Hello,

We build welding cells for firms that make steel frames and brackets. We need a six-axis arc welding robot arm, complete with its wire feeder and torch, to stand beside a work table. We will take 500 a year.

The arm should reach at least 1,300 mm from its upright axis to the centre of the wrist. At the tool flange it carries 6 kg, torch included, with the centre of mass up to 100 mm off the flange's axis and 60 mm ahead of its face. From the base up, the axes should turn at 150, 160, 170, 340, 340 and 520 degrees a second. Their travels are ±170, then 60 back and 90 forward, 130 at the elbow, ±180, ±140 and ±360 degrees. The wire must return to a taught point within 0.2 mm.

It welds at 350 A and 60% duty, with shielding gas and 1.2 mm steel wire fed at up to 15 m/min. No welding current may pass through the arm's bearings.

The arm must not drop when the power fails. It must still know its position after a month switched off, and must stop when the torch hits something. It works indoors among spatter and grinding dust. Complete, it may weigh 185 kg at most, because we lift it into finished cells by crane.

Our floor plates have four M16 bolts on a 300 mm square. The tool flange must follow ISO 9409-1-40-4-M6. Our cabinet holds the servo drives (200 V three-phase) and a 24 V supply. Its cables must unplug at the base, and no plug may fit the wrong socket.

The work will go to a sand foundry with its own machine shop. Its moulds have one parting and one core to a casting, and it cuts no gears.

Regards

---

**1. What loads each axis**

The worst case for the shoulder and elbow is the arm stretched out level with 6 kg at the flange. For the wrist it is the offset load. That load's centre lies √(160² + 100²) = 189 mm from the bend axis, as the flange stands 100 mm ahead of it. It asks 6 × 9.81 × 0.189 = 11.1 N m of the roll and bend axes, and 6 × 9.81 × 0.1 = 5.9 N m of the twist axis.

**2. Link lengths**

The shoulder stands 160 mm ahead of the waist axis and 620 mm high. The lower arm is 550 mm. The forearm runs 110 mm above the elbow and 750 mm on to the wrist centre. At the elbow's straightest position, the line from elbow to wrist is 26.7° off the lower arm. The reach is then 160 + √(550² + 758² + 2 × 550 × 758 × cos 26.7°) = 1,434 mm.

**3. Keeping the elbow motor off the elbow**

A motor at the elbow is the simpler layout. The reducer, stator, rotor, brake and encoder of one main drive weigh 11.8 kg, and at 550 mm they would add 11.8 × 9.81 × 0.55 = 64 N m to the shoulder. That motor would also push back on the lower arm, so the shoulder's drive would carry the moment of the whole arm. At full stretch this is estimated at 343 N m before the extra 64, against a rated 345 (see 4). So both motors sit on the turret, one on each cheek. The far one swings the lower arm. The near one turns a 150 mm crank, and a rod as long as the lower arm tilts the elbow housing. The crank's drive pushes back on the turret, so the forearm's own moment does not load the shoulder's drive.

The linkage stays 25° from flat, which leaves 130° of elbow travel. At either end of that travel the drive's 900 N m peak puts 900 / (0.15 × sin 25°) = 14.2 kN on the rod.
- The needle bearings in its eyes are rated at 33 kN static.
- The 25 mm crank pin is held on one side only, 17 mm from the rod's middle. It bends at 14,200 × 17 × 32 / (π × 25³) = 157 MPa. The needles run directly on it, so it is case-hardened 16MnCr5.
- The crank that grips the pin is ductile iron.

**4. One main drive, used three times**

Waist, shoulder and elbow each have the same 750 W servo and 121:1 cycloidal reducer with its own main bearings.
- Torque: 3.6 × 121 × 0.8 = 348 N m, taken as 345. At full stretch with the load at the flange, the whole arm's moment about the shoulder is estimated at 343 N m. The crank's drive takes 141 of it, which leaves 202 for the shoulder's drive, or about 210 with the lower arm level. The load's true centre lies up to 89 mm further out and adds 6 × 9.81 × 0.089 = 5 N m to the crank's share. These estimates are still to be tested.
- Speed: 170°/s needs 170 / 6 × 121 = 3,428 rpm, and the motor allows 3,500.
- Power failure: the 6 N m spring brake holds 6 × 121 = 726 N m at the joint.
- Joint: six M14 bolts on a 44 mm radius, at 50 kN each, hold 6 × 50,000 × 0.12 × 0.044 = 1,580 N m by friction, against the 900 N m peak.

The waist motor stands inside the hub under the turret, below a steel lid that keeps spatter out.

**5. A slim wrist with its motors behind it**

Servos on the wrist itself would widen it and load the forearm's end. They lie 315 and 210 mm back in the forearm instead, and toothed belts drive the joint. The strain wave gears sit after the belts. Placed before its belt, the bend gear would pull it with 22 / 0.0143 = 1.5 kN. As built, the motor's rated 0.64 N m pulls it with 45 N.

Rated torques are 34 N m at roll, 22 at bend and 10.5 at twist. The twist drive crosses the bend axis through a bevel pair, so the controller must correct twist whenever the wrist bends.

**6. Torch, wire and welding current**

A torch in line with the flange would need its cable to enter through the solid wrist. The torch is held 145 mm to the side, and its neck bends back by 50°. The contact tip then ends on the flange's axis, so twisting the wrist turns the torch about the tip. A bought sprung sensor between flange and torch opens a contact on collision.

The feeder rides on the elbow housing. Its motor sits about 60 mm behind the elbow when the forearm is level, so it does not add to the forearm's moment there.

Live parts are kept off the arm by a 10 mm laminate feed plate, an insulated feed shaft and a laminate sleeve in the torch body. The wire and rolls are live while the arc burns, and need a cover that isn't in the model yet.

**7. Cables through turning joints**

The reducer's centre is taken by its input gear, so the waist cables lie in an 890 mm loop between hub and drum. They climb inside the lower arm, wind round the roll shaft and go on through its 32 mm bore. Three round connectors of different shell sizes stand on the base. Welding cable, gas and wire hang in a separate loom on a steel stay.

**8. Hard stops**

A dog meets a pin at the waist with 900 / 0.106 = 8.5 kN from the drive alone; the swinging arm's share is still to be worked out. The pin is soft S355 with a narrow neck, so a crash bends the pin before it harms its seat. The shoulder's stop lug is cast into the turret, so it needs no screws of its own.

**9. Making it**

- **Large housings:** sand cast A356, with one parting, 1.2° draft and about 3 mm of stock on the main machined faces. Lower arm and elbow tube have 7 mm walls. One core is not shown for the forearm: a 6 mm wall parts its hollow from the fork's gap, so the two cores must be joined outside the casting. At 500 a year patterns suit these shapes, and hollow castings keep the mass down.
- **Gear and bearing housings:** turned from bar, with bores that must agree cut in one chucking where possible.
- **Shafts and pins:** turned steel.
- **Sheet-metal lids, plates and feeder brackets:** laser cut, then bent or rolled where needed.
- **Torch bracket, clamp and feeder blocks:** milled from solid.
- **Bought:** gears, bearings, wrist servos, the main motors' stators and rotors, brakes, encoders, belts, connectors, collision sensor and feed motor.

**10. Assembly and service**

1. Build motors and harnesses on the bench.
2. Fit the waist reducer, hub, waist motor and turret.
3. Bring in the lower arm with crank and rod, leaning forward so that the stop enters its groove. Then add both reducers and motors.
4. Fit the elbow housing with its roll drive on two tapered bearings, and set the preload with shims.
5. Add the forearm with its finished wrist, then the bend and twist servos, covers, feeder and torch.
6. Set each axis on its engraved marks and zero the encoders.

Each main gear has a grease inlet and an outlet on opposite sides. The encoder cells are changed through a door in the base.

**11. Check against the brief**

- **Reach, 1,300 mm:** met, 1,434 mm.
- **6 kg load:** met at the wrist for the load's own weight. To be tested at the shoulder and elbow drives, where the estimates are 210 and 146 N m of the rated 345.
- **Speeds:** to be tested. The three main axes, moved one at a time, are within the motor's top speed, by 2% at the elbow, but 750 W gives only 2.1 N m there, and at the shoulder 2.2, or 215 N m at the joint for a load of 210. Shoulder and elbow cannot both turn the same way at full speed, as the crank turns at their sum; does the buyer need that? Roll and bend need 4,533 rpm, and twist up to 4,390 while the wrist bends, above the 3,000 of their servos' rated power. All torque-speed curves must be checked before release.
- **Travels:** met by the bare arm. Torch and cable slack will limit some combinations, to be tested.
- **Return within 0.2 mm:** to be tested.
- **350 A at 60%:** 50 mm² cable and a 137 mm² neck; heating and gas flow to be tested.
- **No current through bearings:** met by the insulation in 6.
- **Wire at 15 m/min:** met, π × 0.04 × 180 = 22.6 m/min.
- **Mass, 185 kg:** to be weighed. A similar arm, with an estimated 10 kg of feeder and torch, comes to 165 kg.
- **Crane:** two seats for M10 eyebolts. DIN 580 allows 2 × 170 = 340 kg at 45°, but in steel, so the cast threads need a proof load.
- **Power failure:** met at shoulder and elbow, 726 N m against 210 and 146. The wrist brakes' torque is to be confirmed; they need 11.1 / 80 = 0.14 N m.
- **A month switched off:** met. 0.2 mA × 720 h = 144 mAh, a small part of the 2,400 or so in one AA lithium cell, and there are two.
- **Stop on collision:** sensor fitted; response to be tested.
- **Spatter and dust:** lids, covers and seals fitted; to be tested in use.
- **Floor bolts, tool flange, plugs:** met, with 18 mm holes on a 300 mm square, four M6 on 40 mm, and shells 24, 28 and 32. The separate earth lead is held by a nut, which the buyer has yet to agree.

Weak spots still open:
- The cable coil at the roll axis bends to about 14 mm near the ends of travel, where 19 is advised. It needs a longer coil or thinner cables.
- The crank sweeps in the open and needs the cell's fence, to be confirmed by the buyer, or a guard.
- The waist stop pin must be replaced after a hard overrun.
- The robot must be bolted down before its waist is turned; a label must say so.
- The lower arm's near hub ring has little feeding margin, so the first castings are to be X-rayed; pores would call for a chill there.

design.py (build123d, millimetres) builds the pieces and their assembly, and ends with product, the parts list, where each made piece names the folder of its shop programs. Its other words: bodies: what moves as one, the first standing still; joins: how the copies of a body hold; joints: a tree, each at 0 in the pose drawn; loops: pins that close a linkage; couples: gears, screws, belts and cables; cables: drawn only; order: each copy with the way it comes from, and how far; show: about six seconds of the product at work; stands: false if it is held, hung or bolted down; mounted: what a wall, door or bench holds; yearly: how many are made in a year; spec: the ratings, loads, sizes and flows of such a product; drives: what moves each axis; tools: tool points with their payload; unit: two parts of one bought reducer or screw; harnesses: wires and cables with their ends, holds and runs, cut to length. Part 1 of 6:

FILE: design.py
"""Six-axis arc welding robot with a link-driven elbow, its wire feeder and its torch."""
import math
from bisect import bisect
from collections import defaultdict, namedtuple
from contextlib import contextmanager
from itertools import accumulate

from build123d import *


# ---------------------------------------------------------------- the words in which sizes are given

def sin(a):
    return math.sin(math.radians(a))


def cos(a):
    return math.cos(math.radians(a))


def tan(a):
    return math.tan(math.radians(a))


def polar(r, a):
    return r * cos(a), r * sin(a)


def ring(pcd, count, first=0):
    return [polar(pcd / 2, first + 360 * k / count) for k in range(count)]


def grid(w, h):
    return [(w / 2, h / 2), (-w / 2, h / 2), (-w / 2, -h / 2), (w / 2, -h / 2)]


def top(z, x=0, y=0):
    return Plane((x, y, z), (1, 0, 0), (0, 0, 1))


def under(z, x=0, y=0):
    return Plane((x, y, z), (1, 0, 0), (0, 0, -1))


def front(x, y=0, z=0):
    return Plane((x, y, z), (0, 1, 0), (1, 0, 0))


def back(x, y=0, z=0):
    return Plane((x, y, z), (0, 1, 0), (-1, 0, 0))


def side(y, x=0, z=0, out=0):
    return Plane((x, y, z), (1, 0, 0), (0, out or math.copysign(1, y), 0))


def radial(r, a, z, lean=0):
    return Plane((*polar(r, a), z), (-sin(a), cos(a), 0), (*polar(cos(lean), a), sin(lean)))


def oblong(w, h, r, x=0, y=0):
    """An outline is a row of arcs (x, y, radius), anticlockwise, joined by tangents; a hollow arc has a negative radius."""
    return [(x + u, y + v, r) for u, v in dict.fromkeys(grid(w - 2 * r, h - 2 * r))]


def steps(z, *lengths):
    """The (diameter, z) corners of a turned face from z on; each length is (diameter, to z) or, for a taper, (diameter, to z, end diameter)."""
    corners = []
    for d, to, *end in lengths:
        corners += [(d, z), (end[0] if end else d, to)]
        z = to
    return list(dict.fromkeys(corners))


STOCK, DRAFT, LEAD_IN, DRILL_POINT = 3, 1.2, 0.5, 140  # the castings have one parting and its draft
Cut = namedtuple("Cut", "kind plane at d depth open over fit through outline pitch point", defaults=(0, 0, 0, 0, False, False, None, 0, DRILL_POINT))
Round = namedtuple("Round", "outside inside", defaults=(None,))
CENTRE = [(0, 0)]
PITCH = {2.5: 0.45, 3: 0.5, 4: 0.7, 5: 0.8, 6: 1, 8: 1.25, 10: 1.5, 12: 1.75, 14: 2}
CLEAR = {3: 3.4, 4: 4.5, 5: 5.5, 6: 6.6, 8: 9, 10: 11, 14: 15.5}
HEAD_ROOM = {3: 6.2, 4: 8, 5: 9.5, 6: 11, 8: 14.5, 10: 17.5, 14: 23}
LIGHT, TIGHT, SNUG, SLIP, EASY = 0.005, 0.01, 0.02, 0.03, 0.15  # seat of a miniature bearing or play of a sliding ring, k5 or M7 seat or a strain wave gear's gauged pilot, H7 on h6, a spigot that slides home, a pilot that centres no gear
SHIM = 0.5  # picked from 0.2 to 0.8 at assembly, to preload the elbow and bend bearings
FINE_CORD, GLAND = 1, 0.75  # cord of the small face O-rings and depth of the recess that backs each from outside


def faced(plane, d, open=0, over=STOCK + 1):
    return Cut("face", plane, CENTRE, d, 0, open, over)


def flat(plane, w, h, over=STOCK + 1):
    return Cut("flat", plane, CENTRE, over=over, outline=(w, h))


def seat(plane, d, depth, open=0, fit=True):
    return Cut("seat", plane, CENTRE, d, depth, open, fit=fit)


def spigot(plane, d, depth, within):
    return Cut("spigot", plane, CENTRE, d, depth, within, fit=True)


def grooved(plane, d, width, depth):
    return Cut("groove", plane, CENTRE, d + width, depth, d - width)


def gland(plane, bore, open=0):
    """The recess for a fine O-ring of this bore."""
    return seat(plane, bore + 2 * FINE_CORD, GLAND, open, fit=False)


def pocket(plane, outline, depth, over=0):
    return Cut("pocket", plane, CENTRE, depth=depth, over=over, outline=outline)


def drilled(plane, at, d, depth, fit=False, over=0):
    return Cut("hole", plane, at, d, depth, over=over, fit=fit, through=True)


def blind(plane, at, d, depth, fit=False, over=0, point=DRILL_POINT):
    return Cut("hole", plane, at, d, depth, over=over, fit=fit, point=point)


def back_faced(plane, d, depth, bore):
    return Cut("backface", plane, CENTRE, d, depth, bore)


def broken(plane, outline, inset=0, all_round=True):
    """A chamfer on the edge of a cut face; unless it runs all round, it lies between the outline's first and last arc."""
    return Cut("edge", plane, CENTRE, depth=LEAD_IN, through=all_round, outline=[(x, y, r - inset) for x, y, r in outline])


def broken_rim(plane, d, bore=False):
    return Cut("mouth" if bore else "rim", plane, CENTRE, d, LEAD_IN)


def from_behind(outline):
    return [(x, -y, r) for x, y, r in outline[::-1]]


def tick(at, along, out, length):
    """One of the two engraved marks that stand in line at an axis's zero."""
    return Cut("tick", Plane(at, along, out), CENTRE, depth=0.8, outline=ring(length, 2))


def sunk(plane, at, d, depth, over=0):
    return Cut("sink", plane, at, d, depth, over=over)


def tapped(plane, at, d, depth, through=False, pitch=0, over=0):
    return Cut("tap", plane, at, d, depth, over=over, through=through, pitch=pitch or PITCH[d])


# ---------------------------------------------------------------- axes and pose

SHOULDER_X, SHOULDER_Z, LOWER_ARM, ELBOW_RISE, FOREARM, WRIST = 160, 620, 550, 110, 750, 100
CRANK, CRANK_ANGLE = 150, 190  # crank and tail, and their angle to the forearm
LEAN, PITCH_UP, BEND = 51, 23, 116  # lower arm back from upright, forearm above level, wrist down from straight

# ---------------------------------------------------------------- standard parts

CAP_HEAD = {3: (5.5, 2.5), 4: (7, 3), 5: (8.5, 4), 6: (10, 5), 8: (13, 6), 10: (16, 8), 14: (21, 12)}  # ISO 4762: head, key
BUTTON_HEAD = {3: (5.7, 1.65, 2), 4: (7.6, 2.2, 2.5), 5: (9.5, 2.75, 3), 8: (14, 4.4, 5), 10: (17.5, 5.5, 6)}  # ISO 7380: head, height, key
WASHERS = {"Washer": (6.4, 12, 1.6), "Elbow shim": (25, 35, SHIM), "Toothed washer": (5.3, 10, 0.6)}  # ISO 7089 M6, DIN 988, DIN 6798 A: bore, outside, thickness
RING_TERMINAL, BOND_SPOT = 1, 13  # an earth wire's terminal, and the bare face that it lies on
GROMMET = (9, 4.5, 6)  # hole, bore, wall
DOWEL, TURRET_DOWEL, STATOR_PIN = (6, 12), (8, 20), (6, 16)  # ISO 2338: diameter, length
BALL_BEARINGS = {"685": (5, 11, 5), "688": (8, 16, 5), "626": (6, 19, 6), "6203": (17, 40, 12), "6205": (25, 52, 15),
                 "6807": (35, 47, 7), "6810": (50, 65, 7), "6824": (120, 150, 16)}  # ISO 15: bore, outside, width
TAPER_BEARINGS = {"32005": (25, 47, 15, 11.5)}  # ISO 355: bore, outside, width, cup width
NILOS = 0.3  # sheet of the sealing ring on each tapered bearing
NEEDLE_BEARING, CIRCLIP = (25, 32, 24), (23.9, 1.3, 1.2)  # HK2524-2RS: bore, outside, width; DIN 471 25: groove, its width, ring
WAVE_WASHER = (33.2, 39.6, 0.5, 2.1)  # bore, outside, sheet, height
Crossed = namedtuple("Crossed", "bore od width race inner_pcd outer_pcd count screw")
ROLL_BEARING, FLANGE_BEARING = Crossed(55, 120, 15, 85, 65, 105, 8, 5), Crossed(25, 80, 12, 52.5, 35, 67, 6, 3)
Wave = namedtuple("Wave", "od width pcd count teeth_d cup boss boss_bore boss_pcd boss_count boss_screw shaft")
WAVE_20, WAVE_17 = Wave(70, 7.5, 62, 12, 50.8, 21.3, 32, 16, 24, 8, 5, 11), Wave(60, 5.5, 54, 6, 43.2, 16.5, 27, 11, 19.5, 8, 4, 8)
TWIST_WAVE = WAVE_17._replace(boss_pcd=19, boss_screw=3)
WAVE_BOSS, WAVE_HUB = 3.5, (5, 6)  # boss thickness; wall and length of the hub
Servo = namedtuple("Servo", "square length pilot pcd screw shaft_d shaft key_z")
SERVO_200, SERVO_100 = Servo(60, 110, 50, 70, 4, 11, 18, 11.5), Servo(40, 100, 30, 46, 3, 8, 18, 11.5)  # keyed shafts, shortened to the pulleys
ROLL_SERVO = SERVO_200._replace(shaft=30, key_z=19.5)
SERVO_FLANGE, SERVO_NOSE, WRIST_SHAFT = 6, 3, 8
Key = namedtuple("Key", "width length in_shaft in_hub")
HUB_KEYS = {8: Key(3, 10, 1.8, 1.4), 11: Key(4, 10, 2.5, 1.8)}  # form A, by shaft size as on the servos (JIS B 1301); a set screw bears on each key
BEND_SEAL, TWIST_SEAL = (8, 12, 3), (10, 16, 4)  # lip seals between gear and belt: bore, outside, width


def keyway(z, shaft=WRIST_SHAFT):
    key = HUB_KEYS[shaft]
    return pocket(front(shaft / 2, z=z), oblong(key.width, key.length, key.width / 2), key.in_shaft)


SERVO_SOCKETS, SERVO_SOCKET = (-34, -66), (12, 12, 19)  # power and encoder, from the mounting face; their size
PULLEY_TEETH, BELT_WIDTH, PULLEY_OD, PULLEY_FLANGE, PULLEY_WIDTH = 30, 9, 27.9, 32, 12  # HTD 3M
MITRE_TEETH, MITRE_MODULE, MITRE_FACE, MITRE_BACK, MITRE_HUB = 20, 1, 4, 21, 16
MITRE_PIN, MITRE_PIN_Z = (2.5, MITRE_HUB), 16  # ISO 8752 spring pin through hub and shaft

# ---------------------------------------------------------------- main drive: z runs from the reducer's output face to the motor

CARRIER_D, CARRIER_LENGTH, CARRIER_BORE, CARRIER_GRIP = 120, 62, 34, 47
CARRIER_BOLT, CARRIER_BOLTS = 14, [polar(44, a + b) for a in (60, 180, 300) for b in (-15, 15)]
PLANETS, PLANET_D, PINION_D = ring(60, 3), 44.6, 15
CASE_PILOT, CASE_D, CASE_Z = 145, 178, (5, 22, 42, 52)
O_RING, O_RING_Z = (2, 1.55, 2.7), (14, 47)  # cord, groove depth and width; where the grooves lie
CARRIER_SEAL, MOTOR_SEAL = 112, 120  # bores of the O-rings in the output face and under the motor
CASE_BOLTS = ring(162, 12)
LONG_BOLTS, SHORT_BOLTS = CASE_BOLTS[::3], [p for k, p in enumerate(CASE_BOLTS) if k % 3]
MOTOR_Z, MOTOR_PILOT, MOTOR_BOLTS, MAIN_RATIO = 76, 110, ring(165, 4, 45), 121
ADAPTER_BORES = steps(CASE_Z[2], (CASE_PILOT, 53), (124, 64), (MOTOR_PILOT, MOTOR_Z))
ADAPTER = Round(steps(CASE_Z[2], (CASE_D, 45), (200, 62), (200, MOTOR_Z, 186)), ADAPTER_BORES)
ADAPTER_CUTS = dict(
    motor=tapped(top(MOTOR_Z), MOTOR_BOLTS, 8, 16),
    seal=grooved(top(MOTOR_Z), MOTOR_SEAL + O_RING[0], O_RING[2], O_RING[1]),
    heads=sunk(top(MOTOR_Z), LONG_BOLTS, HEAD_ROOM[8], 9),
    bolts=drilled(top(MOTOR_Z - 9), LONG_BOLTS, CLEAR[8], 25),
    hidden_heads=sunk(under(CASE_Z[2]), SHORT_BOLTS, 14, 9))
ADAPTER_JIG = dict(nipple=tapped(radial(100, 105, 58), CENTRE, 6, 8), way=drilled(radial(100, 105, 58), CENTRE, 5, 40))
PORT_R, PORT_ANGLE, PORT_D = 44, 120, 6  # each gear's second grease port opens under a planet in its output face, so that new grease must pass through the gear
GREASE_PORT = polar(PORT_R, PORT_ANGLE)


def grease_outlet(r, y):
    """The plugged hole from a hub's rim to its grease port."""
    return tapped(Plane((r * cos(PORT_ANGLE), y, r * sin(PORT_ANGLE)), (0, 1, 0), (cos(PORT_ANGLE), 0, sin(PORT_ANGLE))), CENTRE, 8, r - PORT_R, over=1)


# ---------------------------------------------------------------- main motor: z runs from its mounting face to the cap

MOTOR_SQUARE, MOTOR_FLANGE, MOTOR_R, MOTOR_SPLIT, MOTOR_END, END_PLATE = 146, 12, 73, 92, 146, 6
MOTOR_RIB, MOTOR_RIB_ANGLES = (86, 10), [a + b for a in range(45, 360, 90) for b in (-12, 12)]
MOTOR_FIN, MOTOR_FIN_ANGLES = (78, 6), [a + b for a in (0, 90, 180) for b in (-33, -20, -7, 7, 20, 33)] + [303]
STATOR_D, STATOR_BORE, STATOR_Z, STACK, END_TURNS, ROTOR_BORE = 115, 70, 36, 34, 9, 30
SHRINK, STATOR_KEYWAY, REAR_BEARING_Z = 0.1, 2.6, 86  # the stator is shrunk in and pinned; the rear bearing floats against a wave washer
TIE_BOLTS, TERMINAL_BOX, SOCKET_AT = ring(129, 4, 22.5), (46, 96), (-22, -81)
BRAKE_Z, BRAKE_D, BRAKE_LENGTH, BRAKE_SCREWS, BRAKE_ROOM = 102, 87, 37.8, ring(72, 3, 90), 57
ENCODER_D, ENCODER_LENGTH, ENCODER_SCREWS, ENCODER_LEAD = 38, 32, ring(47, 2), (0, -23)
STATOR_LEAD, CAP_Z, CAP_SCREWS = (0, -49.5), MOTOR_END + END_PLATE, ring(76, 4, 45)
MOTOR_CASE_CUTS = dict(
    nose=faced(under(-4), 124, 28),
    pilot=spigot(under(-4), MOTOR_PILOT - SNUG, 4, 200),
    way=seat(under(-4), 35, 10, 28, fit=False),
    seal=seat(under(-4), 40, 7.5, 35),
    bolts=drilled(under(0), MOTOR_BOLTS, CLEAR[8], MOTOR_FLANGE),
    rim=faced(top(MOTOR_SPLIT), 176, 104),
    stator=seat(top(MOTOR_SPLIT), STATOR_D - SHRINK, MOTOR_SPLIT - STATOR_Z, 109),
    boss=faced(top(21), 76, 28),
    bearing=seat(top(21), 52 - TIGHT, 15, 28),
    relief=seat(top(6), 44, 1, 28, fit=False),
    ties=tapped(top(MOTOR_SPLIT), TIE_BOLTS, 6, 13),
    gate=faced(side(1.2 - MOTOR_SQUARE / 2, z=MOTOR_FLANGE), 26, over=6),
    pin=drilled(side(1 - MOTOR_R, z=STATOR_Z + STACK / 2), CENTRE, STATOR_PIN[0], 16, fit=True))
NAME_PLATE, NAME_PLATE_Z, LABEL_PAD = (30, 22, 0.5), 50, MOTOR_R - 0.2
BRAKE_CASE_CUTS = dict(
    rim=faced(top(MOTOR_END), 204, 104),
    floor=faced(top(BRAKE_Z), 92, 28),
    ties=drilled(top(MOTOR_END), TIE_BOLTS, CLEAR[6], MOTOR_END - MOTOR_SPLIT),
    nose=faced(under(REAR_BEARING_Z), 128, 28),
    pilot=spigot(under(REAR_BEARING_Z), STATOR_D - SHRINK - SNUG, MOTOR_SPLIT - REAR_BEARING_Z, 204),
    way=seat(under(REAR_BEARING_Z), 33, 17, 28, fit=False),
    bearing=seat(under(REAR_BEARING_Z), 40 + TIGHT, 14, 33),
    brake=tapped(under(REAR_BEARING_Z), [(x, -y) for x, y in BRAKE_SCREWS], 4, BRAKE_Z - REAR_BEARING_Z, through=True),
    lead=drilled(under(REAR_BEARING_Z, *STATOR_LEAD), CENTRE, 10, 20),
    earth=sunk(top(BRAKE_Z + 1, 6, -80), CENTRE, BOND_SPOT, 0, over=2))
BRAKE_CASE_JIG = dict(earth=tapped(BRAKE_CASE_CUTS["earth"].plane, CENTRE, 5, 11, through=True))
MOTOR_SOCKETS = {"power": back(*SOCKET_AT, 113), "encoder": back(*SOCKET_AT, 135)}
MOTOR_SOCKET_CUTS = {}
for name, plane in MOTOR_SOCKETS.items():
    MOTOR_SOCKET_CUTS |= {f"{name}_face": sunk(plane, CENTRE, 24, 0, over=2), name: tapped(plane, CENTRE, 16, 8, through=True, pitch=1.5)}
END_PLATE_OUTLINE = [(0, 0, 76), (-33, -82, -10), (-15, -87, 8), (15, -87, 8), (33, -82, -10)]
END_PLATE_HOLES = [(CENTRE, 10), (TIE_BOLTS, CLEAR[6]), ([ENCODER_LEAD], GROMMET[0])]
END_PLATE_CUTS = dict(cap=tapped(top(END_PLATE), CAP_SCREWS, 4, END_PLATE, through=True), encoder=tapped(top(END_PLATE), ENCODER_SCREWS, 3, END_PLATE, through=True))
ENCODER_CAP = Round(steps(0, (86, 4), (66, 46), (66, 48, 62)), steps(0, (60, 44)))
ENCODER_CAP_CUTS = dict(screws=drilled(under(0), CAP_SCREWS, CLEAR[4], 4))
MOTOR_SHAFT = Round(steps(-32, (19 - TIGHT, -5), (25 + TIGHT, 21), (31, 28), (35, STATOR_Z), (ROTOR_BORE - SLIP, 72), (22, REAR_BEARING_Z), (17 + TIGHT, 101), (14 - TIGHT, 140), (8 - TIGHT, 170)))
GEAR_KEY, BRAKE_KEY = (6, 20), (5, 14)  # DIN 6885 A: width, length
MOTOR_SHAFT_CUTS = dict(
    gear_key=pocket(front(9.5, z=-19), oblong(*GEAR_KEY, 3), 3.5),
    brake_key=pocket(front(7, z=113), oblong(*BRAKE_KEY, 2.5), 3))
MOTOR_SHAFT_THREAD = tapped(under(-32), CENTRE, 5, 14)

# ---------------------------------------------------------------- base

FOOT, FOOT_HEIGHT, FOOT_CORNER, FLOOR_BOLTS = 400, 25, 40, grid(300, 300)  # foot and its four M16 floor bolts
DRUM_R, DRUM_TOP, DRUM_INSIDE, RIM_INSIDE, FLOOR, WAIST_Z = 189, 280, 181, 174, 18, 32  # the rim is cast thick, so that its risers feed it all round
BOX_WIDTH, BOX_FACE, BOX_TOP, BOX_MID = 234, -316, 195, 105  # cast in one with the drum
PLATE_SIZE, PLATE_THICK, PLATE_SCREWS = (226, 176), 3, grid(208, 158)
DOOR_AT, DOOR_SIZE, DOOR_SCREWS, DOOR_WINDOW = (-238, 92), (136, 94), grid(124, 82), oblong(112, 68, 5)  # the cells are changed through the box's side
DOOR_FACE = Plane((-(BOX_WIDTH + 1) / 2 + (DOOR_AT[1] + STOCK) * tan(DRAFT), *DOOR_AT), (0, -1, 0), (-cos(DRAFT), 0, sin(DRAFT)))
RIM_SCREW_Z, HATCH_Z, HATCH_SIZE, HATCH_THICK, HATCH_SCREWS = 266, 180, (156, 104), 2, grid(136, 84)
TYPE_PLATE_AT, TYPE_PLATE_SIZE, TYPE_PLATE_THICK, TYPE_PLATE_SCREWS = (100, 170), (100, 160), 1.2, grid(84, 144)
STOP_R, STOP_PAD_Z, STOP_BUSH = 106, 26, (24, 30)  # a dog meets a buffered pin just past 170 degrees each way
STOP_SEAT, STOP_PRESS, STOP_NECK, STOP_NECK_Z = 25, 0.04, 18, 32  # the pin is soft and necked, so that a crash bends it and spares its seat
STOP_PIN = Round(steps(0.5, (STOP_SEAT + STOP_PRESS, STOP_PAD_Z), (STOP_SEAT + STOP_PRESS, STOP_NECK_Z, STOP_NECK), (STOP_NECK, STOP_NECK_Z + STOP_BUSH[1])))
FOOT_DOWELS = [(-182, 105), (182, 105)]  # they locate the robot on its floor plate
LOOP_R, LOOP_ANGLE = 156, -55  # cable loop
TRUNK_CLIP, ARM_CLIP, STAY_CLIP, CONDUIT_D = 17, 14, 23, 8  # bundles that the P-clips hold


def drum_r(z):
    return DRUM_R + (DRUM_TOP - z) * tan(DRAFT)


def on_drum(angle, z, along=0, up=0):
    """A place on a rolled plate that leans with the drum's draft; along is measured round the drum."""
    r = drum_r(z)
    return Plane(radial(r, angle, z, DRAFT).location * Pos(0, up, -r) * Rot(0, math.degrees(along / r), 0) * Pos(0, 0, r))


def clip_reach(d):
    return d / 2 + 9


SOLE = [(FOOT / 2 - FOOT_CORNER, s * (FOOT / 2 - FOOT_CORNER), FOOT_CORNER) for s in (-1, 1)] + [(BOX_WIDTH / 2 + 2.5, FOOT / 2 + 2, -2), (BOX_WIDTH / 2 - 0.5, -BOX_FACE - 1, 1)]
SOLE += [(-x, y, r) for x, y, r in SOLE[::-1]]  # foot and box, seen from below
BASE_CUTS = dict(
    sole=flat(under(0, 0, -58), FOOT + 10, 530, over=2 * STOCK),
    sole_edge=broken(under(0), SOLE, STOCK * tan(DRAFT)),
    floor_bolts=drilled(under(0), FLOOR_BOLTS, 18, FOOT_HEIGHT),
    dowels=drilled(under(0), FOOT_DOWELS, 12, FOOT_HEIGHT, fit=True),
    stop=seat(under(0, 0, -STOP_R), STOP_SEAT, STOP_PAD_Z + STOCK),
    carrier=tapped(under(0), CARRIER_BOLTS, CARRIER_BOLT, WAIST_Z + STOCK + 3, through=True),
    rim=faced(top(DRUM_TOP), 384, 346),
    ring=seat(top(DRUM_TOP), 358, 26, 2 * RIM_INSIDE, fit=False),
    rim_edge=broken_rim(top(DRUM_TOP), 2 * DRUM_R),
    pad=faced(top(WAIST_Z + 3), 156, 40),
    pilot=seat(top(WAIST_Z + 3), CARRIER_D + SNUG, 3, 40),
    port=blind(top(WAIST_Z), [GREASE_PORT], PORT_D, WAIST_Z - FLOOR / 2),
    stop_pad=faced(top(STOP_PAD_Z, 0, -STOP_R), 62),
    zero=tick((0, DRUM_R - 5, DRUM_TOP), (0, 1, 0), (0, 0, 1), 14))
WAIST_INLET, INLET_STEP = side(FOOT / 2, GREASE_PORT[0], FLOOR / 2), 100  # the waist gear fills from below, through a stepped hole in the floor, and vents at its plate
BASE_JIG = dict(
    plate=tapped(side(BOX_FACE, z=BOX_MID), PLATE_SCREWS, 5, 12),
    door=tapped(DOOR_FACE, DOOR_SCREWS, 5, 14, through=True),
    nipple=tapped(WAIST_INLET, CENTRE, 10, 8, pitch=1), way=blind(WAIST_INLET, CENTRE, 9, INLET_STEP, point=118),
    inner_way=blind(WAIST_INLET.offset(-INLET_STEP), CENTRE, PORT_D - 0.5, round(FOOT / 2 - GREASE_PORT[1]) - INLET_STEP),
    **{name: tapped(on_drum(a, 174), CENTRE, 5, 11, through=True, over=0.5) for name, a in (("earth", -96), ("strap", -78))},  # inside the connector box
    clip=tapped(top(FLOOR + 6, *polar(LOOP_R - clip_reach(TRUNK_CLIP), LOOP_ANGLE)), CENTRE, 6, 12),
    **{f"rim{a}": drilled(radial(DRUM_R + 1, a, RIM_SCREW_Z), CENTRE, CLEAR[8], 12) for a in range(0, 360, 30)},
    **{f"hatch{a}{k}": tapped(on_drum(a, HATCH_Z, *p), CENTRE, 5, 12, through=True, over=0.5) for a in (0, 180) for k, p in enumerate(HATCH_SCREWS)},
    **{f"type{k}": tapped(on_drum(*TYPE_PLATE_AT, *p), CENTRE, 3, 13, through=True, over=0.5) for k, p in enumerate(TYPE_PLATE_SCREWS)})
HATCH_WINDOW = oblong(112, 70, 14)  # one in front and one behind
DUST_RING = (178.9, 10, 254, 42)  # outside radius, thickness, lower edge, height
DUST_RING_ARC = (16, 358)  # where it begins, how far it runs
DUST_RING_JIG = {a: tapped(radial(DUST_RING[0], a, RIM_SCREW_Z), CENTRE, 8, DUST_RING[1] + 1, through=True) for a in range(0, 360, 30)}
Shell = namedtuple("Shell", "size contacts flange holes screw barrel thread nut")  # MS3102 and MS3106; three sizes, so that no plug fits another's receptacle
CONNECTORS = {"brake": (-74, 28, Shell(24, 16, 44.5, 34.9, 3, 35, 38.1, 43.6)), "signal": (-8, 28, Shell(28, 37, 50.8, 39.7, 3, 41, 44.5, 50)),
              "power": (64, 24, Shell(32, 30, 57.2, 44.5, 4, 47, 50.8, 56.4))}  # across, up, shell
EARTH_STUD, EARTH_NUT, TOOTHED = (62, -40), 4.7, WASHERS["Toothed washer"][2]
WORKS_EARTH = PLATE_THICK + TOOTHED + EARTH_NUT  # the first nut locks the stud and the inner strap; the works' lead lies on it, under a second nut
BOARD_SIZE, BOARD_SCREWS, STANDOFF = (104, 60), grid(94, 50), 10
DOOR_JIG = dict(board=tapped(top(PLATE_THICK), BOARD_SCREWS, 3, PLATE_THICK, through=True))
CELL_ROWS = (18, -1)  # two AA holders, each on two pegs
BOARD_THICK, PLUG_LENGTH, ELBOW_PLUG_REACH = 1.6, 132, 30
CONNECTOR_PLATE_HOLES = [(PLATE_SCREWS, CLEAR[5]), *[([(x, y)], shell.barrel + 1) for x, y, shell in CONNECTORS.values()]]
CONNECTOR_PLATE_JIG = dict(
    earth=tapped(top(PLATE_THICK, *EARTH_STUD), CENTRE, 5, PLATE_THICK, through=True),
    **{name: tapped(top(PLATE_THICK, x, y), grid(shell.holes, shell.holes), shell.screw, PLATE_THICK, through=True) for name, (x, y, shell) in CONNECTORS.items()})

# ---------------------------------------------------------------- waist plate and hub

HUB_FOOT, HUB_TOP, HUB_FLANGE_D, HUB_BORE, HUB_R, HUB_WALL = 100, 318, 344, 188, 122, 7
HUB_BOLTS, TURRET_BOLTS, HUB_CLIP_ANGLE = ring(208, 8, 22.5), [polar(160, s * a) for a in (23, 106, 157) for s in (1, -1)], 222
DOG, DOG_WIDTH, DOG_SCREWS = [(31, -1, 1), (-31, -1, 1), (-31, -11, 1), (-16.5, -23, -11), (-4.5, -26, 1), (4.5, -26, 1), (16.5, -23, -11), (31, -11, 1)], 28, ring(46, 2, 90)
DOG_CUTS = dict(screws=tapped(top(0), DOG_SCREWS, 10, 12, through=True))
TURRET_DOWEL_AT = (160, 0)
WAIST_PLATE = Round(steps(CASE_Z[2], (CASE_D, 50), (238, HUB_FOOT - WAIST_Z), (HUB_BORE - SLIP - EASY, MOTOR_Z)), ADAPTER_BORES)
WAIST_PLATE_CUTS = dict(
    motor=ADAPTER_CUTS["motor"],
    seal=ADAPTER_CUTS["seal"],
    hub=tapped(top(HUB_FOOT - WAIST_Z), HUB_BOLTS, 8, 18, through=True),
    case=tapped(under(CASE_Z[2]), CASE_BOLTS, 8, 18),
    dog_heads=sunk(top(HUB_FOOT - WAIST_Z, STOP_R), DOG_SCREWS, HEAD_ROOM[10], 10.5),
    dog=drilled(top(HUB_FOOT - WAIST_Z - 10.5, STOP_R), DOG_SCREWS, CLEAR[10], 7.5))
WAIST_PLATE_JIG = dict(outlet=tapped(radial(119, 255, 59), CENTRE, 8, 12), way=drilled(radial(119, 255, 59), CENTRE, 6.8, 59))
HUB_CUTS = dict(
    foot=faced(under(HUB_FOOT), 250, 178),
    bore=seat(under(HUB_FOOT), HUB_BORE, 17, 180),
    bolts=drilled(under(HUB_FOOT), HUB_BOLTS, CLEAR[8], 16),
    face=faced(top(HUB_TOP), 356, 226),
    pilot=spigot(top(HUB_TOP), HUB_FLANGE_D - 2 * EASY, 10, 356),
    turret=tapped(top(HUB_TOP), TURRET_BOLTS, 10, 20, through=True),
    dowel=drilled(top(HUB_TOP, *TURRET_DOWEL_AT), CENTRE, TURRET_DOWEL[0], 20, fit=True),
    clip=tapped(top(HUB_TOP, *polar(LOOP_R - clip_reach(TRUNK_CLIP), HUB_CLIP_ANGLE)), CENTRE, 6, 20, through=True),
    window=pocket(back(-128, z=262), oblong(110, 56, 20), 26))

# ---------------------------------------------------------------- turret

SKIRT_R, SKIRT_INSIDE, SKIRT_Z, DECK, CHEEK_IN, CHEEK_OUT, BOSS_R, BOSS_FACE, DRIVE_Y, COVE = 190, 182, 282, 345, 78, 100, 103, 116, 72, 44
CHEEK = [(150, 330, 12), (SHOULDER_X, SHOULDER_Z, BOSS_R - 1), (18, 618, -36), (-104, 376, 34), (-150, 330, 12)]
CHEEK_GAP = [(-115, 300), (112, 300), (112, 378), (126, 378), (126, DECK), (300, DECK), (300, 760), (-260, 760), (-260, DECK), (-129, DECK), (-129, 392), (-115, 392)]
LEAD_BOX, LEAD_BOX_FACE, LEAD_LID, LEAD_LID_SCREWS = (24, 388, 106, 100), 148, (100, 84, 2), [(-41, 8), (41, 8)]
LEAD_BOX_EDGE = [oblong(LEAD_BOX[2], LEAD_BOX[3] - 8, 8, y=4)[k] for k in (3, 0, 1, 2)]  # the two sides and the top of its face
LEAD_HOLE, REAR_LUG, TURRET_CLIP = (24, 135, 18), (-196, 322, 56, 42), (10, 478, 48)
LEAD_SLOT = 13  # a finished branch is pushed sideways into its hole and slit grommet, and the lid shuts the slot
EYEBOLT_SEATS = [Plane(Pos(SHOULDER_X, s * 87, SHOULDER_Z) * Rot(0, 15, 0) * Pos(0, 0, BOSS_R - 2)) for s in (-1, 1)]  # two DIN 580 M10 lift the robot level with its arm over the connector box, 15 forward, and its forearm 45 down
STOP_ANGLES, STOP_MID, STOP_Y = (124, 176), 79, 60  # the shoulder's stop is a lug cast on the far cheek between two pads, whose middles lie here
STOP_PAD, STOP_LUG_END = (25, 30, 30), 45  # radial, across, thick; y of the lug's end
STOP_LUG = [(*tuple(Vector(STOP_MID + u, s * (STOP_PAD[2] / 2 + 2)).rotate(Axis.Z, a))[:2], 2) for a, s in zip(STOP_ANGLES, (1, -1)) for u in (-10.5 * s, 10.5 * s)]
WELL_Z, WELL_SCREWS, WELL_LID_THICK = 339, [(x, y) for x in (-100, 97) for y in (-32, 32)], 2  # a lid keeps spatter off the waist motor and its plugs
WELL_LID = [(108, -74, 2), (108, 74, 2), (-111, 74, 2), (-111, 13, 2), (-103, 1, -10), (-103, -1, -10), (-111, -13, 2), (-111, -74, 2)]  # notched round the trunk
TURRET_CUTS = dict(
    hem=faced(under(SKIRT_Z), 386, 356),
    hem_edge=broken_rim(under(SKIRT_Z), 2 * SKIRT_R), hem_mouth=broken_rim(under(SKIRT_Z), 2 * SKIRT_INSIDE, bore=True),
    pilot=seat(under(310), HUB_FLANGE_D, HUB_TOP - 310, 246),
    bolts=drilled(under(HUB_TOP), TURRET_BOLTS, CLEAR[10], 30),
    dowel=blind(under(HUB_TOP, *TURRET_DOWEL_AT), CENTRE, TURRET_DOWEL[0] + SNUG, 11, fit=True))
for s in (-1, 1):
    TURRET_CUTS |= {
        f"boss{s}": faced(side(s * BOSS_FACE, SHOULDER_X, SHOULDER_Z), 210, 170),
        f"room{s}": seat(side(s * BOSS_FACE, SHOULDER_X, SHOULDER_Z), CASE_D + 1, BOSS_FACE - DRIVE_Y - CASE_Z[1], 139, fit=False),
        f"pilot{s}": seat(side(s * (DRIVE_Y + CASE_Z[1]), SHOULDER_X, SHOULDER_Z), CASE_PILOT + EASY, 18, 139),  # the arm lines the two gears up before their cases are screwed down
        f"case{s}": tapped(side(s * (DRIVE_Y + CASE_Z[1]), SHOULDER_X, SHOULDER_Z), CASE_BOLTS, 8, 18.5),
        f"lid_face{s}": flat(side(s * LEAD_BOX_FACE, LEAD_BOX[0], 396), 112, 96),
        f"lead_slot{s}": pocket(side(s * LEAD_BOX_FACE, LEAD_HOLE[0], 432), oblong(LEAD_SLOT, 28, 6), LEAD_BOX_FACE - LEAD_HOLE[1]),
        f"lid{s}": tapped(side(s * LEAD_BOX_FACE, LEAD_BOX[0], 400), ring(82, 2), 6, 13),
        f"box_edge{s}": broken(Plane((LEAD_BOX[0], s * LEAD_BOX_FACE, LEAD_BOX[1]), (-s, 0, 0), (0, s, 0)), LEAD_BOX_EDGE, LEAD_BOX_FACE * tan(DRAFT), all_round=False),
        f"boss_edge{s}": broken_rim(side(s * BOSS_FACE, SHOULDER_X, SHOULDER_Z), 2 * (BOSS_R + 1 - BOSS_FACE * tan(DRAFT))),
        f"room_edge{s}": broken_rim(side(s * BOSS_FACE, SHOULDER_X, SHOULDER_Z), CASE_D + 1, bore=True)}
SLING = seat(side(CHEEK_OUT + 1, 160, 468), 36, 24, fit=False)
TURRET_CUTS |= dict(sling=SLING, sling_edge=broken_rim(SLING.plane.offset(-1), SLING.d, bore=True), options=tapped(side(CHEEK_OUT, 140, 420), grid(30, 26), 6, 22, through=True),
                    heads=sunk(top(DECK - 1), TURRET_BOLTS[2:4], 20, 0, over=3), grommets=sunk(top(433, LEAD_HOLE[0]), ring(2 * LEAD_HOLE[1], 2, 90), 25, 0, over=4),
                    lug=faced(back(REAR_LUG[0] - REAR_LUG[2] / 2 + 2, 0, REAR_LUG[1]), 64, over=6),
                    earth=sunk(top(391, -122, 40), CENTRE, BOND_SPOT + 2, 0, over=2), **{f"eye_seat{k}": sunk(plane, CENTRE, 25, 0, over=3) for k, plane in enumerate(EYEBOLT_SEATS)},
                    spare=tapped(side(-CHEEK_OUT, 61, 457), CENTRE, 6, 14),
                    waist_zero=tick((SKIRT_R, 0, SKIRT_Z + 20), (0, 0, 1), (1, 0, 0), 44), shoulder_zero=tick((SHOULDER_X + BOSS_R - 0.8, CHEEK_IN + 8, SHOULDER_Z), (0, 1, 0), (1, 0, 0), 20))
TURRET_JIG = dict(
    clip=tapped(side(CHEEK_OUT, *TURRET_CLIP[:2]), CENTRE, 6, 22, through=True),
    trunk=tapped(front(CHEEK_GAP[0][0], -clip_reach(TRUNK_CLIP), 354), CENTRE, 6, 14, through=True),
    earth=tapped(TURRET_CUTS["earth"].plane, CENTRE, 5, 11),
    **{f"gauge{s}": tapped(radial(SKIRT_R, 3 * s, SKIRT_Z + 13), CENTRE, 4, 9, through=True, over=0.5) for s in (-1, 1)},  # blanked threads for the waist's mastering gauge
    well=tapped(top(WELL_Z), WELL_SCREWS, 5, 12, through=True),
    **{f"eye{k}": tapped(plane, CENTRE, 10, 18) for k, plane in enumerate(EYEBOLT_SEATS)},
    **{f"lead{s}": drilled(top(433, LEAD_HOLE[0], s * LEAD_HOLE[1]), CENTRE, LEAD_HOLE[2], 7) for s in (-1, 1)})

# ---------------------------------------------------------------- lower arm: x runs from shoulder to elbow, +z is its back

ARM_HUB_R, ARM_EAR_R, ARM_WALL, ARM_HUB_FACE, EAR_IN, EAR_OUT, ARM_EDGE = 92, 48, 7, 75, 32, 58, 9
ARM = [(0, 0, ARM_HUB_R), (215, -461, -400), (LOWER_ARM, 0, ARM_EAR_R), (490, 74, -40), (400, 433, -400), (110, 92, -40)]
ARM_HALF_WIDTH = ((-92, 76), (598, 59))  # x, y at the two ends of its flanks
CRANK_SLOT, CABLE_SLOT, ARM_BARS, BAR_D = (-50, -14), (12, 46), [(140, 24, -15), (380, 0, -13)], 10
ARM_BAR_D = 8  # the lower arm's tie bars are slim, so that its thin flanks feed their roots
ARM_CORED_BORE = 137  # the near hub ring as cast, before its bearing seat is bored
FEED_POST = 34  # cast between the ears, so that one riser feeds both, and bored away
HORN = 13  # from a tie bar to its cable tie
ARM_PLUG = Plane((116, -42, -70), (0, 1, 0), (sin(14), 0, -cos(14)))
TRUNNION_SCREWS, ELBOW_CAP_SCREWS = ring(50, 6), ring(78, 3)
LEAN_RANGE, LINK_RANGE, OVERRUN = (60, -90), (25, 155), 1  # each stop is met this far past its axis's range
STOP_GROOVE, STOP_FLOOR, ABUTMENT = (64, 96), 42, 32  # the groove in which the shoulder's stop runs: radii, y of its floor, solid metal beyond each end
CRANK_R, EYE_R, CRANK_MID, BUFFER = 59, 24, -31.5, (25, 8, 6, 8)  # buffer: diameter, height, thread, stud
FLANK = LINK_RANGE[0] - OVERRUN + math.degrees(math.asin((CRANK_R - EYE_R) / CRANK))
BUFFER_SEATS = {"flank": Plane(Rot(0, -FLANK, 0) * Pos(110, CRANK_MID, -CRANK_R - BUFFER[1])), "heel": back(-10, CRANK_MID, -75)}  # the crank's flank and its heel strike them
ARM_EARTH = top(-40, 215, 17)
ARM_CUTS = dict(
    near_hub=faced(side(-ARM_HUB_FACE), 196, 136),
    way=seat(side(-ARM_HUB_FACE), 143, 26, 136, fit=False),
    bearing=seat(side(-ARM_HUB_FACE), 150 - TIGHT, 16, 143),
    far_hub=faced(side(ARM_HUB_FACE), 196),
    pilot=seat(side(ARM_HUB_FACE), CARRIER_D + SNUG, 3),
    carrier=tapped(side(DRIVE_Y), CARRIER_BOLTS, CARRIER_BOLT, 24, through=True),
    port=blind(side(DRIVE_Y, *GREASE_PORT), CENTRE, PORT_D, DRIVE_Y - STOP_Y))
for s in (-1, 1):
    ARM_CUTS |= {
        f"ear{s}": faced(side(s * EAR_OUT, LOWER_ARM), 98, over=5),
        f"recess{s}": seat(side(s * EAR_OUT, LOWER_ARM), 64, 11, fit=False),
        f"bore{s}": seat(side(11 - EAR_OUT if s < 0 else -EAR_IN, LOWER_ARM), 36, 15.5 + 2 * EAR_IN * (s > 0))._replace(through=s > 0),  # the post and the far ear are bored through the near one
        f"trunnion{s}": tapped(side(s * (EAR_OUT - 11), LOWER_ARM), TRUNNION_SCREWS, 5, 14, through=True),
        f"cap{s}": tapped(side(s * EAR_OUT, LOWER_ARM), ELBOW_CAP_SCREWS, 3, 8)}
ARM_CUTS |= dict(
    gate=faced(under(0.5 - ARM_HUB_R), 36, over=5),
    plug_face=sunk(ARM_PLUG, CENTRE, 28, 0, over=5), plug=tapped(ARM_PLUG, CENTRE, 10, 16, through=True),
    shoulder_zero=tick((0, 58, 1.2 - ARM_HUB_R), (0, 1, 0), (0, 0, -1), 20), elbow_zero=tick((0, -58, ARM_HUB_R - 1.2), (0, 1, 0), (0, 0, 1), 20))
ARM_JIG = dict(earth=tapped(ARM_EARTH, CENTRE, 5, 10), outlet=grease_outlet(STOP_GROOVE[0] - 1, STOP_Y),
               **{name: tapped(plane, CENTRE, BUFFER[2], 10) for name, plane in BUFFER_SEATS.items()})
TRUNNION = Round(steps(17, (25 - LIGHT, 31.5 + NILOS + SHIM), (32, 33.5), (36 - SLIP, 47), (62, 52)), steps(17, (5, 38), (14, 52)))  # its ground journal slides into the cone; greased through its middle
TRUNNION_CUTS = dict(screws=drilled(top(52), TRUNNION_SCREWS, CLEAR[5], 5), jacking=tapped(top(52), ring(50, 2, 90), 5, 5, through=True), nipple=tapped(top(38), CENTRE, 6, 8, through=True))
ELBOW_CAP = Round(steps(0, (96, 4), (96, 5, 93)))
ELBOW_CAP_CUTS = dict(heads=sunk(top(5), ELBOW_CAP_SCREWS, HEAD_ROOM[3], 2), screws=drilled(top(3), ELBOW_CAP_SCREWS, CLEAR[3], 3))

# ---------------------------------------------------------------- crank and rod

EYE_HALF, LUG_IN, CRANK_OUT, TAIL_OUT, PIN_D, PIN_HEAD = 14, 17, 46, 30, NEEDLE_BEARING[0], (31, 3)
HEEL, HEEL_ANGLE = [(35, 85, -30), (72, 44, 8), (82, 24, 6), (62, 14, -4)], 270 - LINK_RANGE[1] - OVERRUN  # outward, behind the radius, corner
CRANK_OUTLINE = [(0, 0, CRANK_R), (CRANK, 0, EYE_R), *((*tuple(Vector(u, -v).rotate(Axis.Z, HEEL_ANGLE))[:2], r) for u, v, r in HEEL)]
PORT_SEAL = 9  # bore of the O-ring round the grease port, between hub and crank
CRANK_CUTS = dict(
    outer=flat(side(-CRANK_OUT, 58, 16), 240, 156),
    outer_edge=broken(side(-CRANK_OUT), CRANK_OUTLINE, (CRANK_OUT + CRANK_MID) * tan(DRAFT)),
    pilot=seat(side(-CRANK_OUT), 50, 30, 44),
    carrier=tapped(side(-CRANK_OUT), CARRIER_BOLTS, CARRIER_BOLT, 32, through=True),
    port_seal=sunk(side(-CRANK_OUT), [GREASE_PORT], PORT_SEAL + 2 * FINE_CORD, GLAND), port=blind(side(-CRANK_OUT), [GREASE_PORT], PORT_D, CRANK_OUT + CRANK_MID),
    head=sunk(side(-CRANK_OUT, CRANK), CENTRE, PIN_HEAD[0] + 1, PIN_HEAD[1]),
    pin=drilled(side(PIN_HEAD[1] - CRANK_OUT, CRANK), CENTRE, PIN_D, 29, fit=True),
    zero=tick((98, -CRANK_OUT, -98 * tan(CRANK_ANGLE)), (1, 0, -tan(CRANK_ANGLE)), (0, -1, 0), 20),
    inner=flat(side(-LUG_IN, 58, 16, out=1), 240, 156),
    inner_edge=broken(side(-LUG_IN, out=1), from_behind(CRANK_OUTLINE), (CRANK_OUT + CRANK_MID) * tan(DRAFT)),
    gate=faced(back(0.6 - CRANK_OUTLINE[0][2], -(CRANK_OUT + LUG_IN) / 2), 36, over=5))
CRANK_JIG = dict(outlet=grease_outlet(CRANK_R - 1, CRANK_MID))
CRANK_HUB = Round(steps(-31, (50 - EASY, -26), (127, -13), (CARRIER_D + TIGHT, 0)))
CRANK_HUB_CUTS = dict(bolts=drilled(top(0), CARRIER_BOLTS, CLEAR[CARRIER_BOLT], 26), port=drilled(top(0), [GREASE_PORT], PORT_D, 26))
ROD = [(0, 0, EYE_R), (58, -72, -60), (LOWER_ARM - 58, -72, -60), (LOWER_ARM, 0, EYE_R), (LOWER_ARM - 58, 72, -60), (58, 72, -60)]
ROD_HALF = 11

ROD_CUTS = {f"{face.__name__} flat{x}": faced(face(s * (EYE_R - 0.5), x), 38, over=5) for face, s in ((top, 1), (under, -1)) for x in (0, LOWER_ARM)}  # gate and vise flats on the eyes
for s in (-1, 1):
    for x in (0, LOWER_ARM):
        ROD_CUTS[f"face{s}{x}"] = faced(side(s * EYE_HALF, x), 54)
ROD_CUTS |= {f"bore{x}": seat(side(-EYE_HALF, x), NEEDLE_BEARING[1] - 3 * TIGHT, 2 * EYE_HALF + 2.5) for x in (0, LOWER_ARM)}
ROD_CUTS |= {f"eye_edge{s}{x}": broken_rim(side(s * EYE_HALF, x), 2 * (EYE_R + 0.5 - EYE_HALF * tan(DRAFT))) for s in (-1, 1) for x in (0, LOWER_ARM)}


def link_pin(clip, head):
    """Pressed into the near lug, with the needles' race in the middle and a circlip beyond"""
    return Round(steps(-clip - 4, (PIN_D - TIGHT, LUG_IN), (PIN_D + 4 * TIGHT, head - PIN_HEAD[1]), (PIN_HEAD[0], head))), (CIRCLIP[0], -clip - CIRCLIP[1], -clip)


(ROD_PIN, ROD_PIN_GROOVE), (TAIL_PIN_SHAPE, TAIL_PIN_GROOVE) = link_pin(LUG_IN, CRANK_OUT), link_pin(TAIL_OUT, TAIL_OUT + PIN_HEAD[1])
ROD_SPACER = Round(steps(EYE_HALF + 0.1, (40, LUG_IN)), steps(EYE_HALF + 0.1, (PIN_D + 0.2, LUG_IN)))

# ---------------------------------------------------------------- elbow housing: x runs along the roll axis from above the elbow

TUBE_R, TUBE_WALL, TUBE_SEAM, TUBE_END, TRAY_END, TRAY_TOP, TAIL_END = 67, 7, 15, 245, -155, -40, -212
LUG_HALF, LUG_BLEND, LUG_SLOT, GEAR_FACE, GEAR_SEAT, PAD_TOP = 31.5, 8, 12, -58, -54, 74  # cable slot and gear seat
TAIL_PIN = (CRANK * cos(CRANK_ANGLE), CRANK * sin(CRANK_ANGLE) - ELBOW_RISE)
LUG = [(0, -ELBOW_RISE, 42), (66, -82, -20), (76, -52, 8), (-36, -52, 8)]
TAIL = [(*TAIL_PIN, EYE_R), (-58, -118, -14), (-30, -96, 8), (-30, -54, 8), (-142, -54, 8)]
TRAY_SCREWS, FEEDER_PADS, RAIL_SCREW_Y = [(x, y) for x in (-142, -76) for y in (-46, 46)], (62, -172), 34
LEAD_EXIT = under(1.3 - TUBE_R, -140)  # the sensor's lead leaves by the tray, so that the cover carries no cable
HOUSING_BARS = [(-14, -72), (62, -30)]  # cable tie bars
ROLL_SEAL, SERVO_SEAL = 55, 51  # bores of the O-rings on both faces of the circular spline and under the servo
HOUSING_CUTS = dict(
    mouth=faced(front(TUBE_END), 142, 86),
    roll_bearing=seat(front(TUBE_END), ROLL_BEARING.od + SLIP, ROLL_BEARING.width, 90),
    roll_screws=tapped(front(TUBE_END - ROLL_BEARING.width), ring(ROLL_BEARING.outer_pcd, 8), 5, 13),
    pad=flat(top(PAD_TOP, FEEDER_PADS[0]), 50, 100),
    rail=tapped(top(PAD_TOP, FEEDER_PADS[0]), ring(2 * RAIL_SCREW_Y, 2, 90), 6, 12),
    tray=flat(top(TRAY_TOP, -112), 96, 120),
    cover=drilled(top(TRAY_TOP), TRAY_SCREWS, CLEAR[5], 14),
    gear_face=faced(back(GEAR_FACE), 86, 36),
    spline=seat(back(GEAR_FACE), WAVE_20.od + TIGHT, GEAR_SEAT - GEAR_FACE, 36),
    seal=gland(back(GEAR_SEAT), ROLL_SEAL, 36),
    cup=seat(back(GEAR_SEAT), 54, 24, 36, fit=False),
    way=seat(back(-30), 42, 16, 36, fit=False),
    bearing=seat(back(-30), 47 + TIGHT, 9, 42))
for s in (-1, 1):
    HOUSING_CUTS |= {
        f"lug{s}": faced(side(s * LUG_HALF, 0, -ELBOW_RISE), 100, over=10),
        f"cup{s}": seat(side(s * LUG_HALF, 0, -ELBOW_RISE), 47 - 4 * TIGHT, 15),
        f"relief{s}": seat(side(s * (LUG_HALF - 15), 0, -ELBOW_RISE), 41, 1.5, fit=False)}
HOUSING_CUTS |= dict(
    **{f"pin_face{s}": sunk(side(s * TAIL_OUT, *TAIL_PIN), CENTRE, 38, 0, over=2) for s in (-1, 1)},
    pin=seat(side(-TAIL_OUT, *TAIL_PIN), PIN_D, 2 * TAIL_OUT + 1.5)._replace(through=True),
    heads=sunk(under(TRAY_TOP - 5), TRAY_SCREWS, 10, 0, over=10),
    fork=pocket(under(TAIL_PIN[1] - EYE_R, TAIL_PIN[0]), oblong(72, 2 * LUG_IN, 11), 2 * EYE_R),
    lead_face=sunk(LEAD_EXIT, CENTRE, 16, 0, over=2), lead=drilled(LEAD_EXIT, CENTRE, GROMMET[0], 7),
    roll_zero=tick((TUBE_END - 5, -TUBE_R, 0), (1, 0, 0), (0, -1, 0), 14), earth=sunk(side(-40, -22), CENTRE, BOND_SPOT, 0, over=2))
HOUSING_JIG = dict(spline=tapped(back(GEAR_SEAT), ring(WAVE_20.pcd, WAVE_20.count), 3, 9), grease=tapped(side(41, -37), CENTRE, 6, 15, through=True),
                   earth=tapped(HOUSING_CUTS["earth"].plane, CENTRE, 5, 11))
TAIL_COVER_WALL, TAIL_COVER_EDGE = 5, 24
TAIL_COVER_CUTS = dict(
    sole=pocket(under(TRAY_TOP, TRAY_END + 93), oblong(188, 144, 11), 0, over=3),
    screws=tapped(under(TRAY_TOP), TRAY_SCREWS, 5, 13),
    pad=flat(top(PAD_TOP, FEEDER_PADS[1]), 40, 100),
    rail=tapped(top(PAD_TOP, FEEDER_PADS[1]), ring(2 * RAIL_SCREW_Y, 2, 90), 6, 12))
TAIL_COVER_JIG = {f"corner{x}{a}": tapped(Plane((x, *polar(TUBE_R, a)), (1, 0, 0), (0, *polar(1, a))), CENTRE, 4, 7, over=0.5) for x in (TRAY_END + 9, TUBE_SEAM - 10) for a in (-24, 204)}  # blanked threads for cable guides

# ---------------------------------------------------------------- roll drive

ROLL_MOTOR_FACE, ROLL_FLANGE_FACE, FOREARM_PILOT, FOREARM_BOLTS, FOREARM_DOWEL = 20, 258, 84, ring(112, 6), 56
ROLL_TUBE, ROLL_BORE, ROLL_HEAD, ROLL_HEAD_SCREWS, ROLL_WINDOW = 38, 32, (223, 237), ring(44, 8), 194  # the wrist's cables go in at the window and on through the bore
ROLL_MOTOR_PLATE = Round(steps(4.5, (82, ROLL_MOTOR_FACE)), steps(4.5, (WAVE_20.od + TIGHT, WAVE_20.width), (ROLL_SEAL + 2 * FINE_CORD, WAVE_20.width + GLAND), (54, 10),
                                                                 (SERVO_200.pilot + TIGHT, ROLL_MOTOR_FACE - GLAND), (SERVO_SEAL + 2 * FINE_CORD, ROLL_MOTOR_FACE)))
ROLL_MOTOR_PLATE_JIG = dict(outlet=tapped(radial(41, 105, 13.5), CENTRE, 4, 17, through=True))  # the housing's port fills the gear from its other side
ROLL_MOTOR_PLATE_CUTS = dict(
    heads=sunk(top(ROLL_MOTOR_FACE), ring(WAVE_20.pcd, WAVE_20.count), HEAD_ROOM[3], 7),
    screws=drilled(top(ROLL_MOTOR_FACE - 7), ring(WAVE_20.pcd, WAVE_20.count), CLEAR[3], 5.5),
    motor=tapped(top(ROLL_MOTOR_FACE), ring(SERVO_200.pcd, 4, 45), 4, 7.5))
ROLL_SHAFT_END = GEAR_SEAT + WAVE_20.cup
ROLL_SHAFT = Round(steps(ROLL_SHAFT_END - 3, (WAVE_20.boss_bore - TIGHT, ROLL_SHAFT_END), (32, -31), (35 + TIGHT, -22), (ROLL_TUBE, ROLL_HEAD[0]), (ROLL_BEARING.bore - SLIP, ROLL_HEAD[1])),
                   steps(-14, (ROLL_BORE, ROLL_HEAD[1])))
ROLL_SHAFT_CUTS = dict(window=pocket(front(ROLL_TUBE / 2, z=ROLL_WINDOW), oblong(20, 50, 8), 8))
ROLL_SHAFT_JIG = dict(cup=tapped(under(ROLL_SHAFT_END), ring(WAVE_20.boss_pcd, WAVE_20.boss_count), WAVE_20.boss_screw, 10),
                      flange=tapped(top(ROLL_HEAD[1]), ROLL_HEAD_SCREWS, 5, ROLL_HEAD[1] - ROLL_HEAD[0], through=True))
ROLL_FLANGE = Round(steps(ROLL_HEAD[1], (ROLL_BEARING.bore - SLIP, TUBE_END), (78, TUBE_END + 1), (2 * TUBE_R, ROLL_FLANGE_FACE), (FOREARM_PILOT - SLIP, 262)), steps(ROLL_HEAD[1], (30, 262)))
ROLL_FLANGE_CUTS = dict(
    heads=sunk(top(262), ring(ROLL_BEARING.inner_pcd, 8, 22.5), HEAD_ROOM[5], 7),
    screws=drilled(top(255), ring(ROLL_BEARING.inner_pcd, 8, 22.5), CLEAR[5], 10),
    forearm=tapped(top(ROLL_FLANGE_FACE), ring(112, 6, 30), 6, 12, through=True),
    shaft_heads=sunk(top(262), ROLL_HEAD_SCREWS, HEAD_ROOM[5], 7),
    shaft=drilled(top(255), ROLL_HEAD_SCREWS, CLEAR[5], 18),
    dowel=drilled(top(ROLL_FLANGE_FACE, FOREARM_DOWEL), CENTRE, DOWEL[0], 12, fit=True),
    zero=tick((0, TUBE_R, 252), (0, 0, 1), (0, 1, 0), 16))

# ---------------------------------------------------------------- forearm, in the elbow housing's frame

FOREARM_FACE, FORK_GAP, FORK_BOSS, FORK_BOSS_R, CROTCH, FOREARM_WALL = 54, 46, 34, 38, 618, 6
FOREARM_SIDE = [(388, -24, 34), (FOREARM, 0, 53), (388, 24, 34)]
FOREARM_ROWS = [(250, 67, 67, 2), (275, 67, 67, 2), (300, 67, 67, 2.05), (325, 65, 67, 2.3), (350, 59, 68, 2.7), (375, 53, 69, 3.1), (410, 52, 70, 3.3), (460, 52, 69, 3.3),
                (520, 52, 66, 3.3), (580, 52, 63, 3.3), (650, 51, 59, 3.3)]  # x, half width, half height, fullness
FOREARM_HOLLOW = [(330, 82, 82, 39), (378, 96, 124, 38), (460, 96, 126, 36), (CROTCH - FOREARM_WALL, 96, 111, 35)]  # x, width, height, corner
SCREW_POCKET, POCKET_FLOOR, POCKET_X = [(5.5, 6, 5.5), (5.5, -6, 5.5), (30, 0, 11.5), (54, 0, 6)], 49, 278
BEND_MOTOR_X, TWIST_MOTOR_X, PLATE_Y, PULLEY_Y = FOREARM - 315, FOREARM - 210, 50, 56
FOREARM_BAR, FOREARM_EARTH = (296, -11), (380, 18)  # cable tie bar and earth screw
MOTOR_WINDOWS = {BEND_MOTOR_X: (68, 88), TWIST_MOTOR_X: (48, 68)}
BEND_PLATE, TWIST_PLATE = ((96, 68), grid(82, 48)), ((76, 58), grid(62, 44))
COVER_SIDE = [(388, -24, 32), (FOREARM, 0, 52), (388, 24, 32)]
COVER_DEPTH, COVER_WALL, COVER_EDGE = 21, 4, 8
COVER_SCREWS = [(x, s * z) for x, z in ((385, 41), (519, 42), (654, 41), (FOREARM + 32.5, 32.5)) for s in (1, -1)]
CARTRIDGE_D, CARTRIDGE_FLANGE, CARTRIDGE_SEAT, CARTRIDGE_SCREWS = 65, 83, 49, ring(75, 4)
FOREARM_CUTS = {}
for s, x, (size, screws) in ((-1, BEND_MOTOR_X, BEND_PLATE), (1, TWIST_MOTOR_X, TWIST_PLATE)):
    FOREARM_CUTS |= {
        f"face{s}": pocket(side(s * FOREARM_FACE), [(u, v, r + 2) for u, v, r in FOREARM_SIDE], 0, over=6),
        f"face_edge{s}": broken(side(s * FOREARM_FACE), FOREARM_SIDE, FOREARM_FACE * tan(DRAFT), all_round=False),
        f"cover{s}": tapped(side(s * FOREARM_FACE), COVER_SCREWS, 4, 7),
        f"recess{s}": seat(side(s * FOREARM_FACE, FOREARM), CARTRIDGE_FLANGE + 1, FOREARM_FACE - CARTRIDGE_SEAT, 60, fit=False),
        f"bore{s}": seat(side(s * CARTRIDGE_SEAT, FOREARM), CARTRIDGE_D - TIGHT * (s > 0), 18, 60),
        f"boss{s}": back_faced(side(s * FOREARM_FACE, FOREARM), 2 * FORK_BOSS_R + 4, FOREARM_FACE - FORK_BOSS, CARTRIDGE_D),
        f"cartridge{s}": tapped(side(s * CARTRIDGE_SEAT, FOREARM), CARTRIDGE_SCREWS, 4, 9),
        f"plate_seat{s}": pocket(side(s * FOREARM_FACE, x), oblong(size[0] + 6, size[1] + 1, 6), FOREARM_FACE - PLATE_Y),
        f"plate{s}": tapped(side(s * PLATE_Y, x), screws, 4, 8, through=True)}
FOREARM_CUTS |= dict(
    root=faced(back(ROLL_FLANGE_FACE), 142, 76),
    pilot=seat(back(ROLL_FLANGE_FACE), FOREARM_PILOT, 5, 76),
    root_edge=broken_rim(back(ROLL_FLANGE_FACE), 2 * TUBE_R + 0.4),
    dowel=blind(back(ROLL_FLANGE_FACE, z=FOREARM_DOWEL), CENTRE, DOWEL[0] + SNUG, 7, fit=True),
    earth=tapped(side(FOREARM_FACE, *FOREARM_EARTH), CENTRE, 5, 12, through=True),
    **{f"pocket{a}": pocket(Plane((POCKET_X, *polar(TUBE_R, a)), (1, 0, 0), (0, *polar(1, a))), SCREW_POCKET, TUBE_R - POCKET_FLOOR, over=5) for a in range(0, 360, 60)},
    bolts=drilled(back(ROLL_FLANGE_FACE), FOREARM_BOLTS, CLEAR[6], POCKET_X - ROLL_FLANGE_FACE),
    zero=tick((FOREARM + 52, 50, 0), (0, 1, 0), (1, 0, 0), 12))
COVER_CUTS = dict(
    rim=flat(side(0, 578, out=1), 456, 120),
    rim_edge=broken(side(0, out=1), COVER_SIDE),
    screws=drilled(side(0, out=1), COVER_SCREWS, CLEAR[4], COVER_DEPTH),
    heads=sunk(side(-COVER_DEPTH), COVER_SCREWS, HEAD_ROOM[4], COVER_DEPTH - 14.5))

# ---------------------------------------------------------------- wrist: z runs from the wrist centre to the flange

WRIST_R, WRIST_HALF, WRIST_FACE, BEND_SPLINE_Y, TWIST_SPLINE_Z, FLANGE_BEARING_Z = 43, 33, 66, 41, 61, 79  # gear and bearing seats
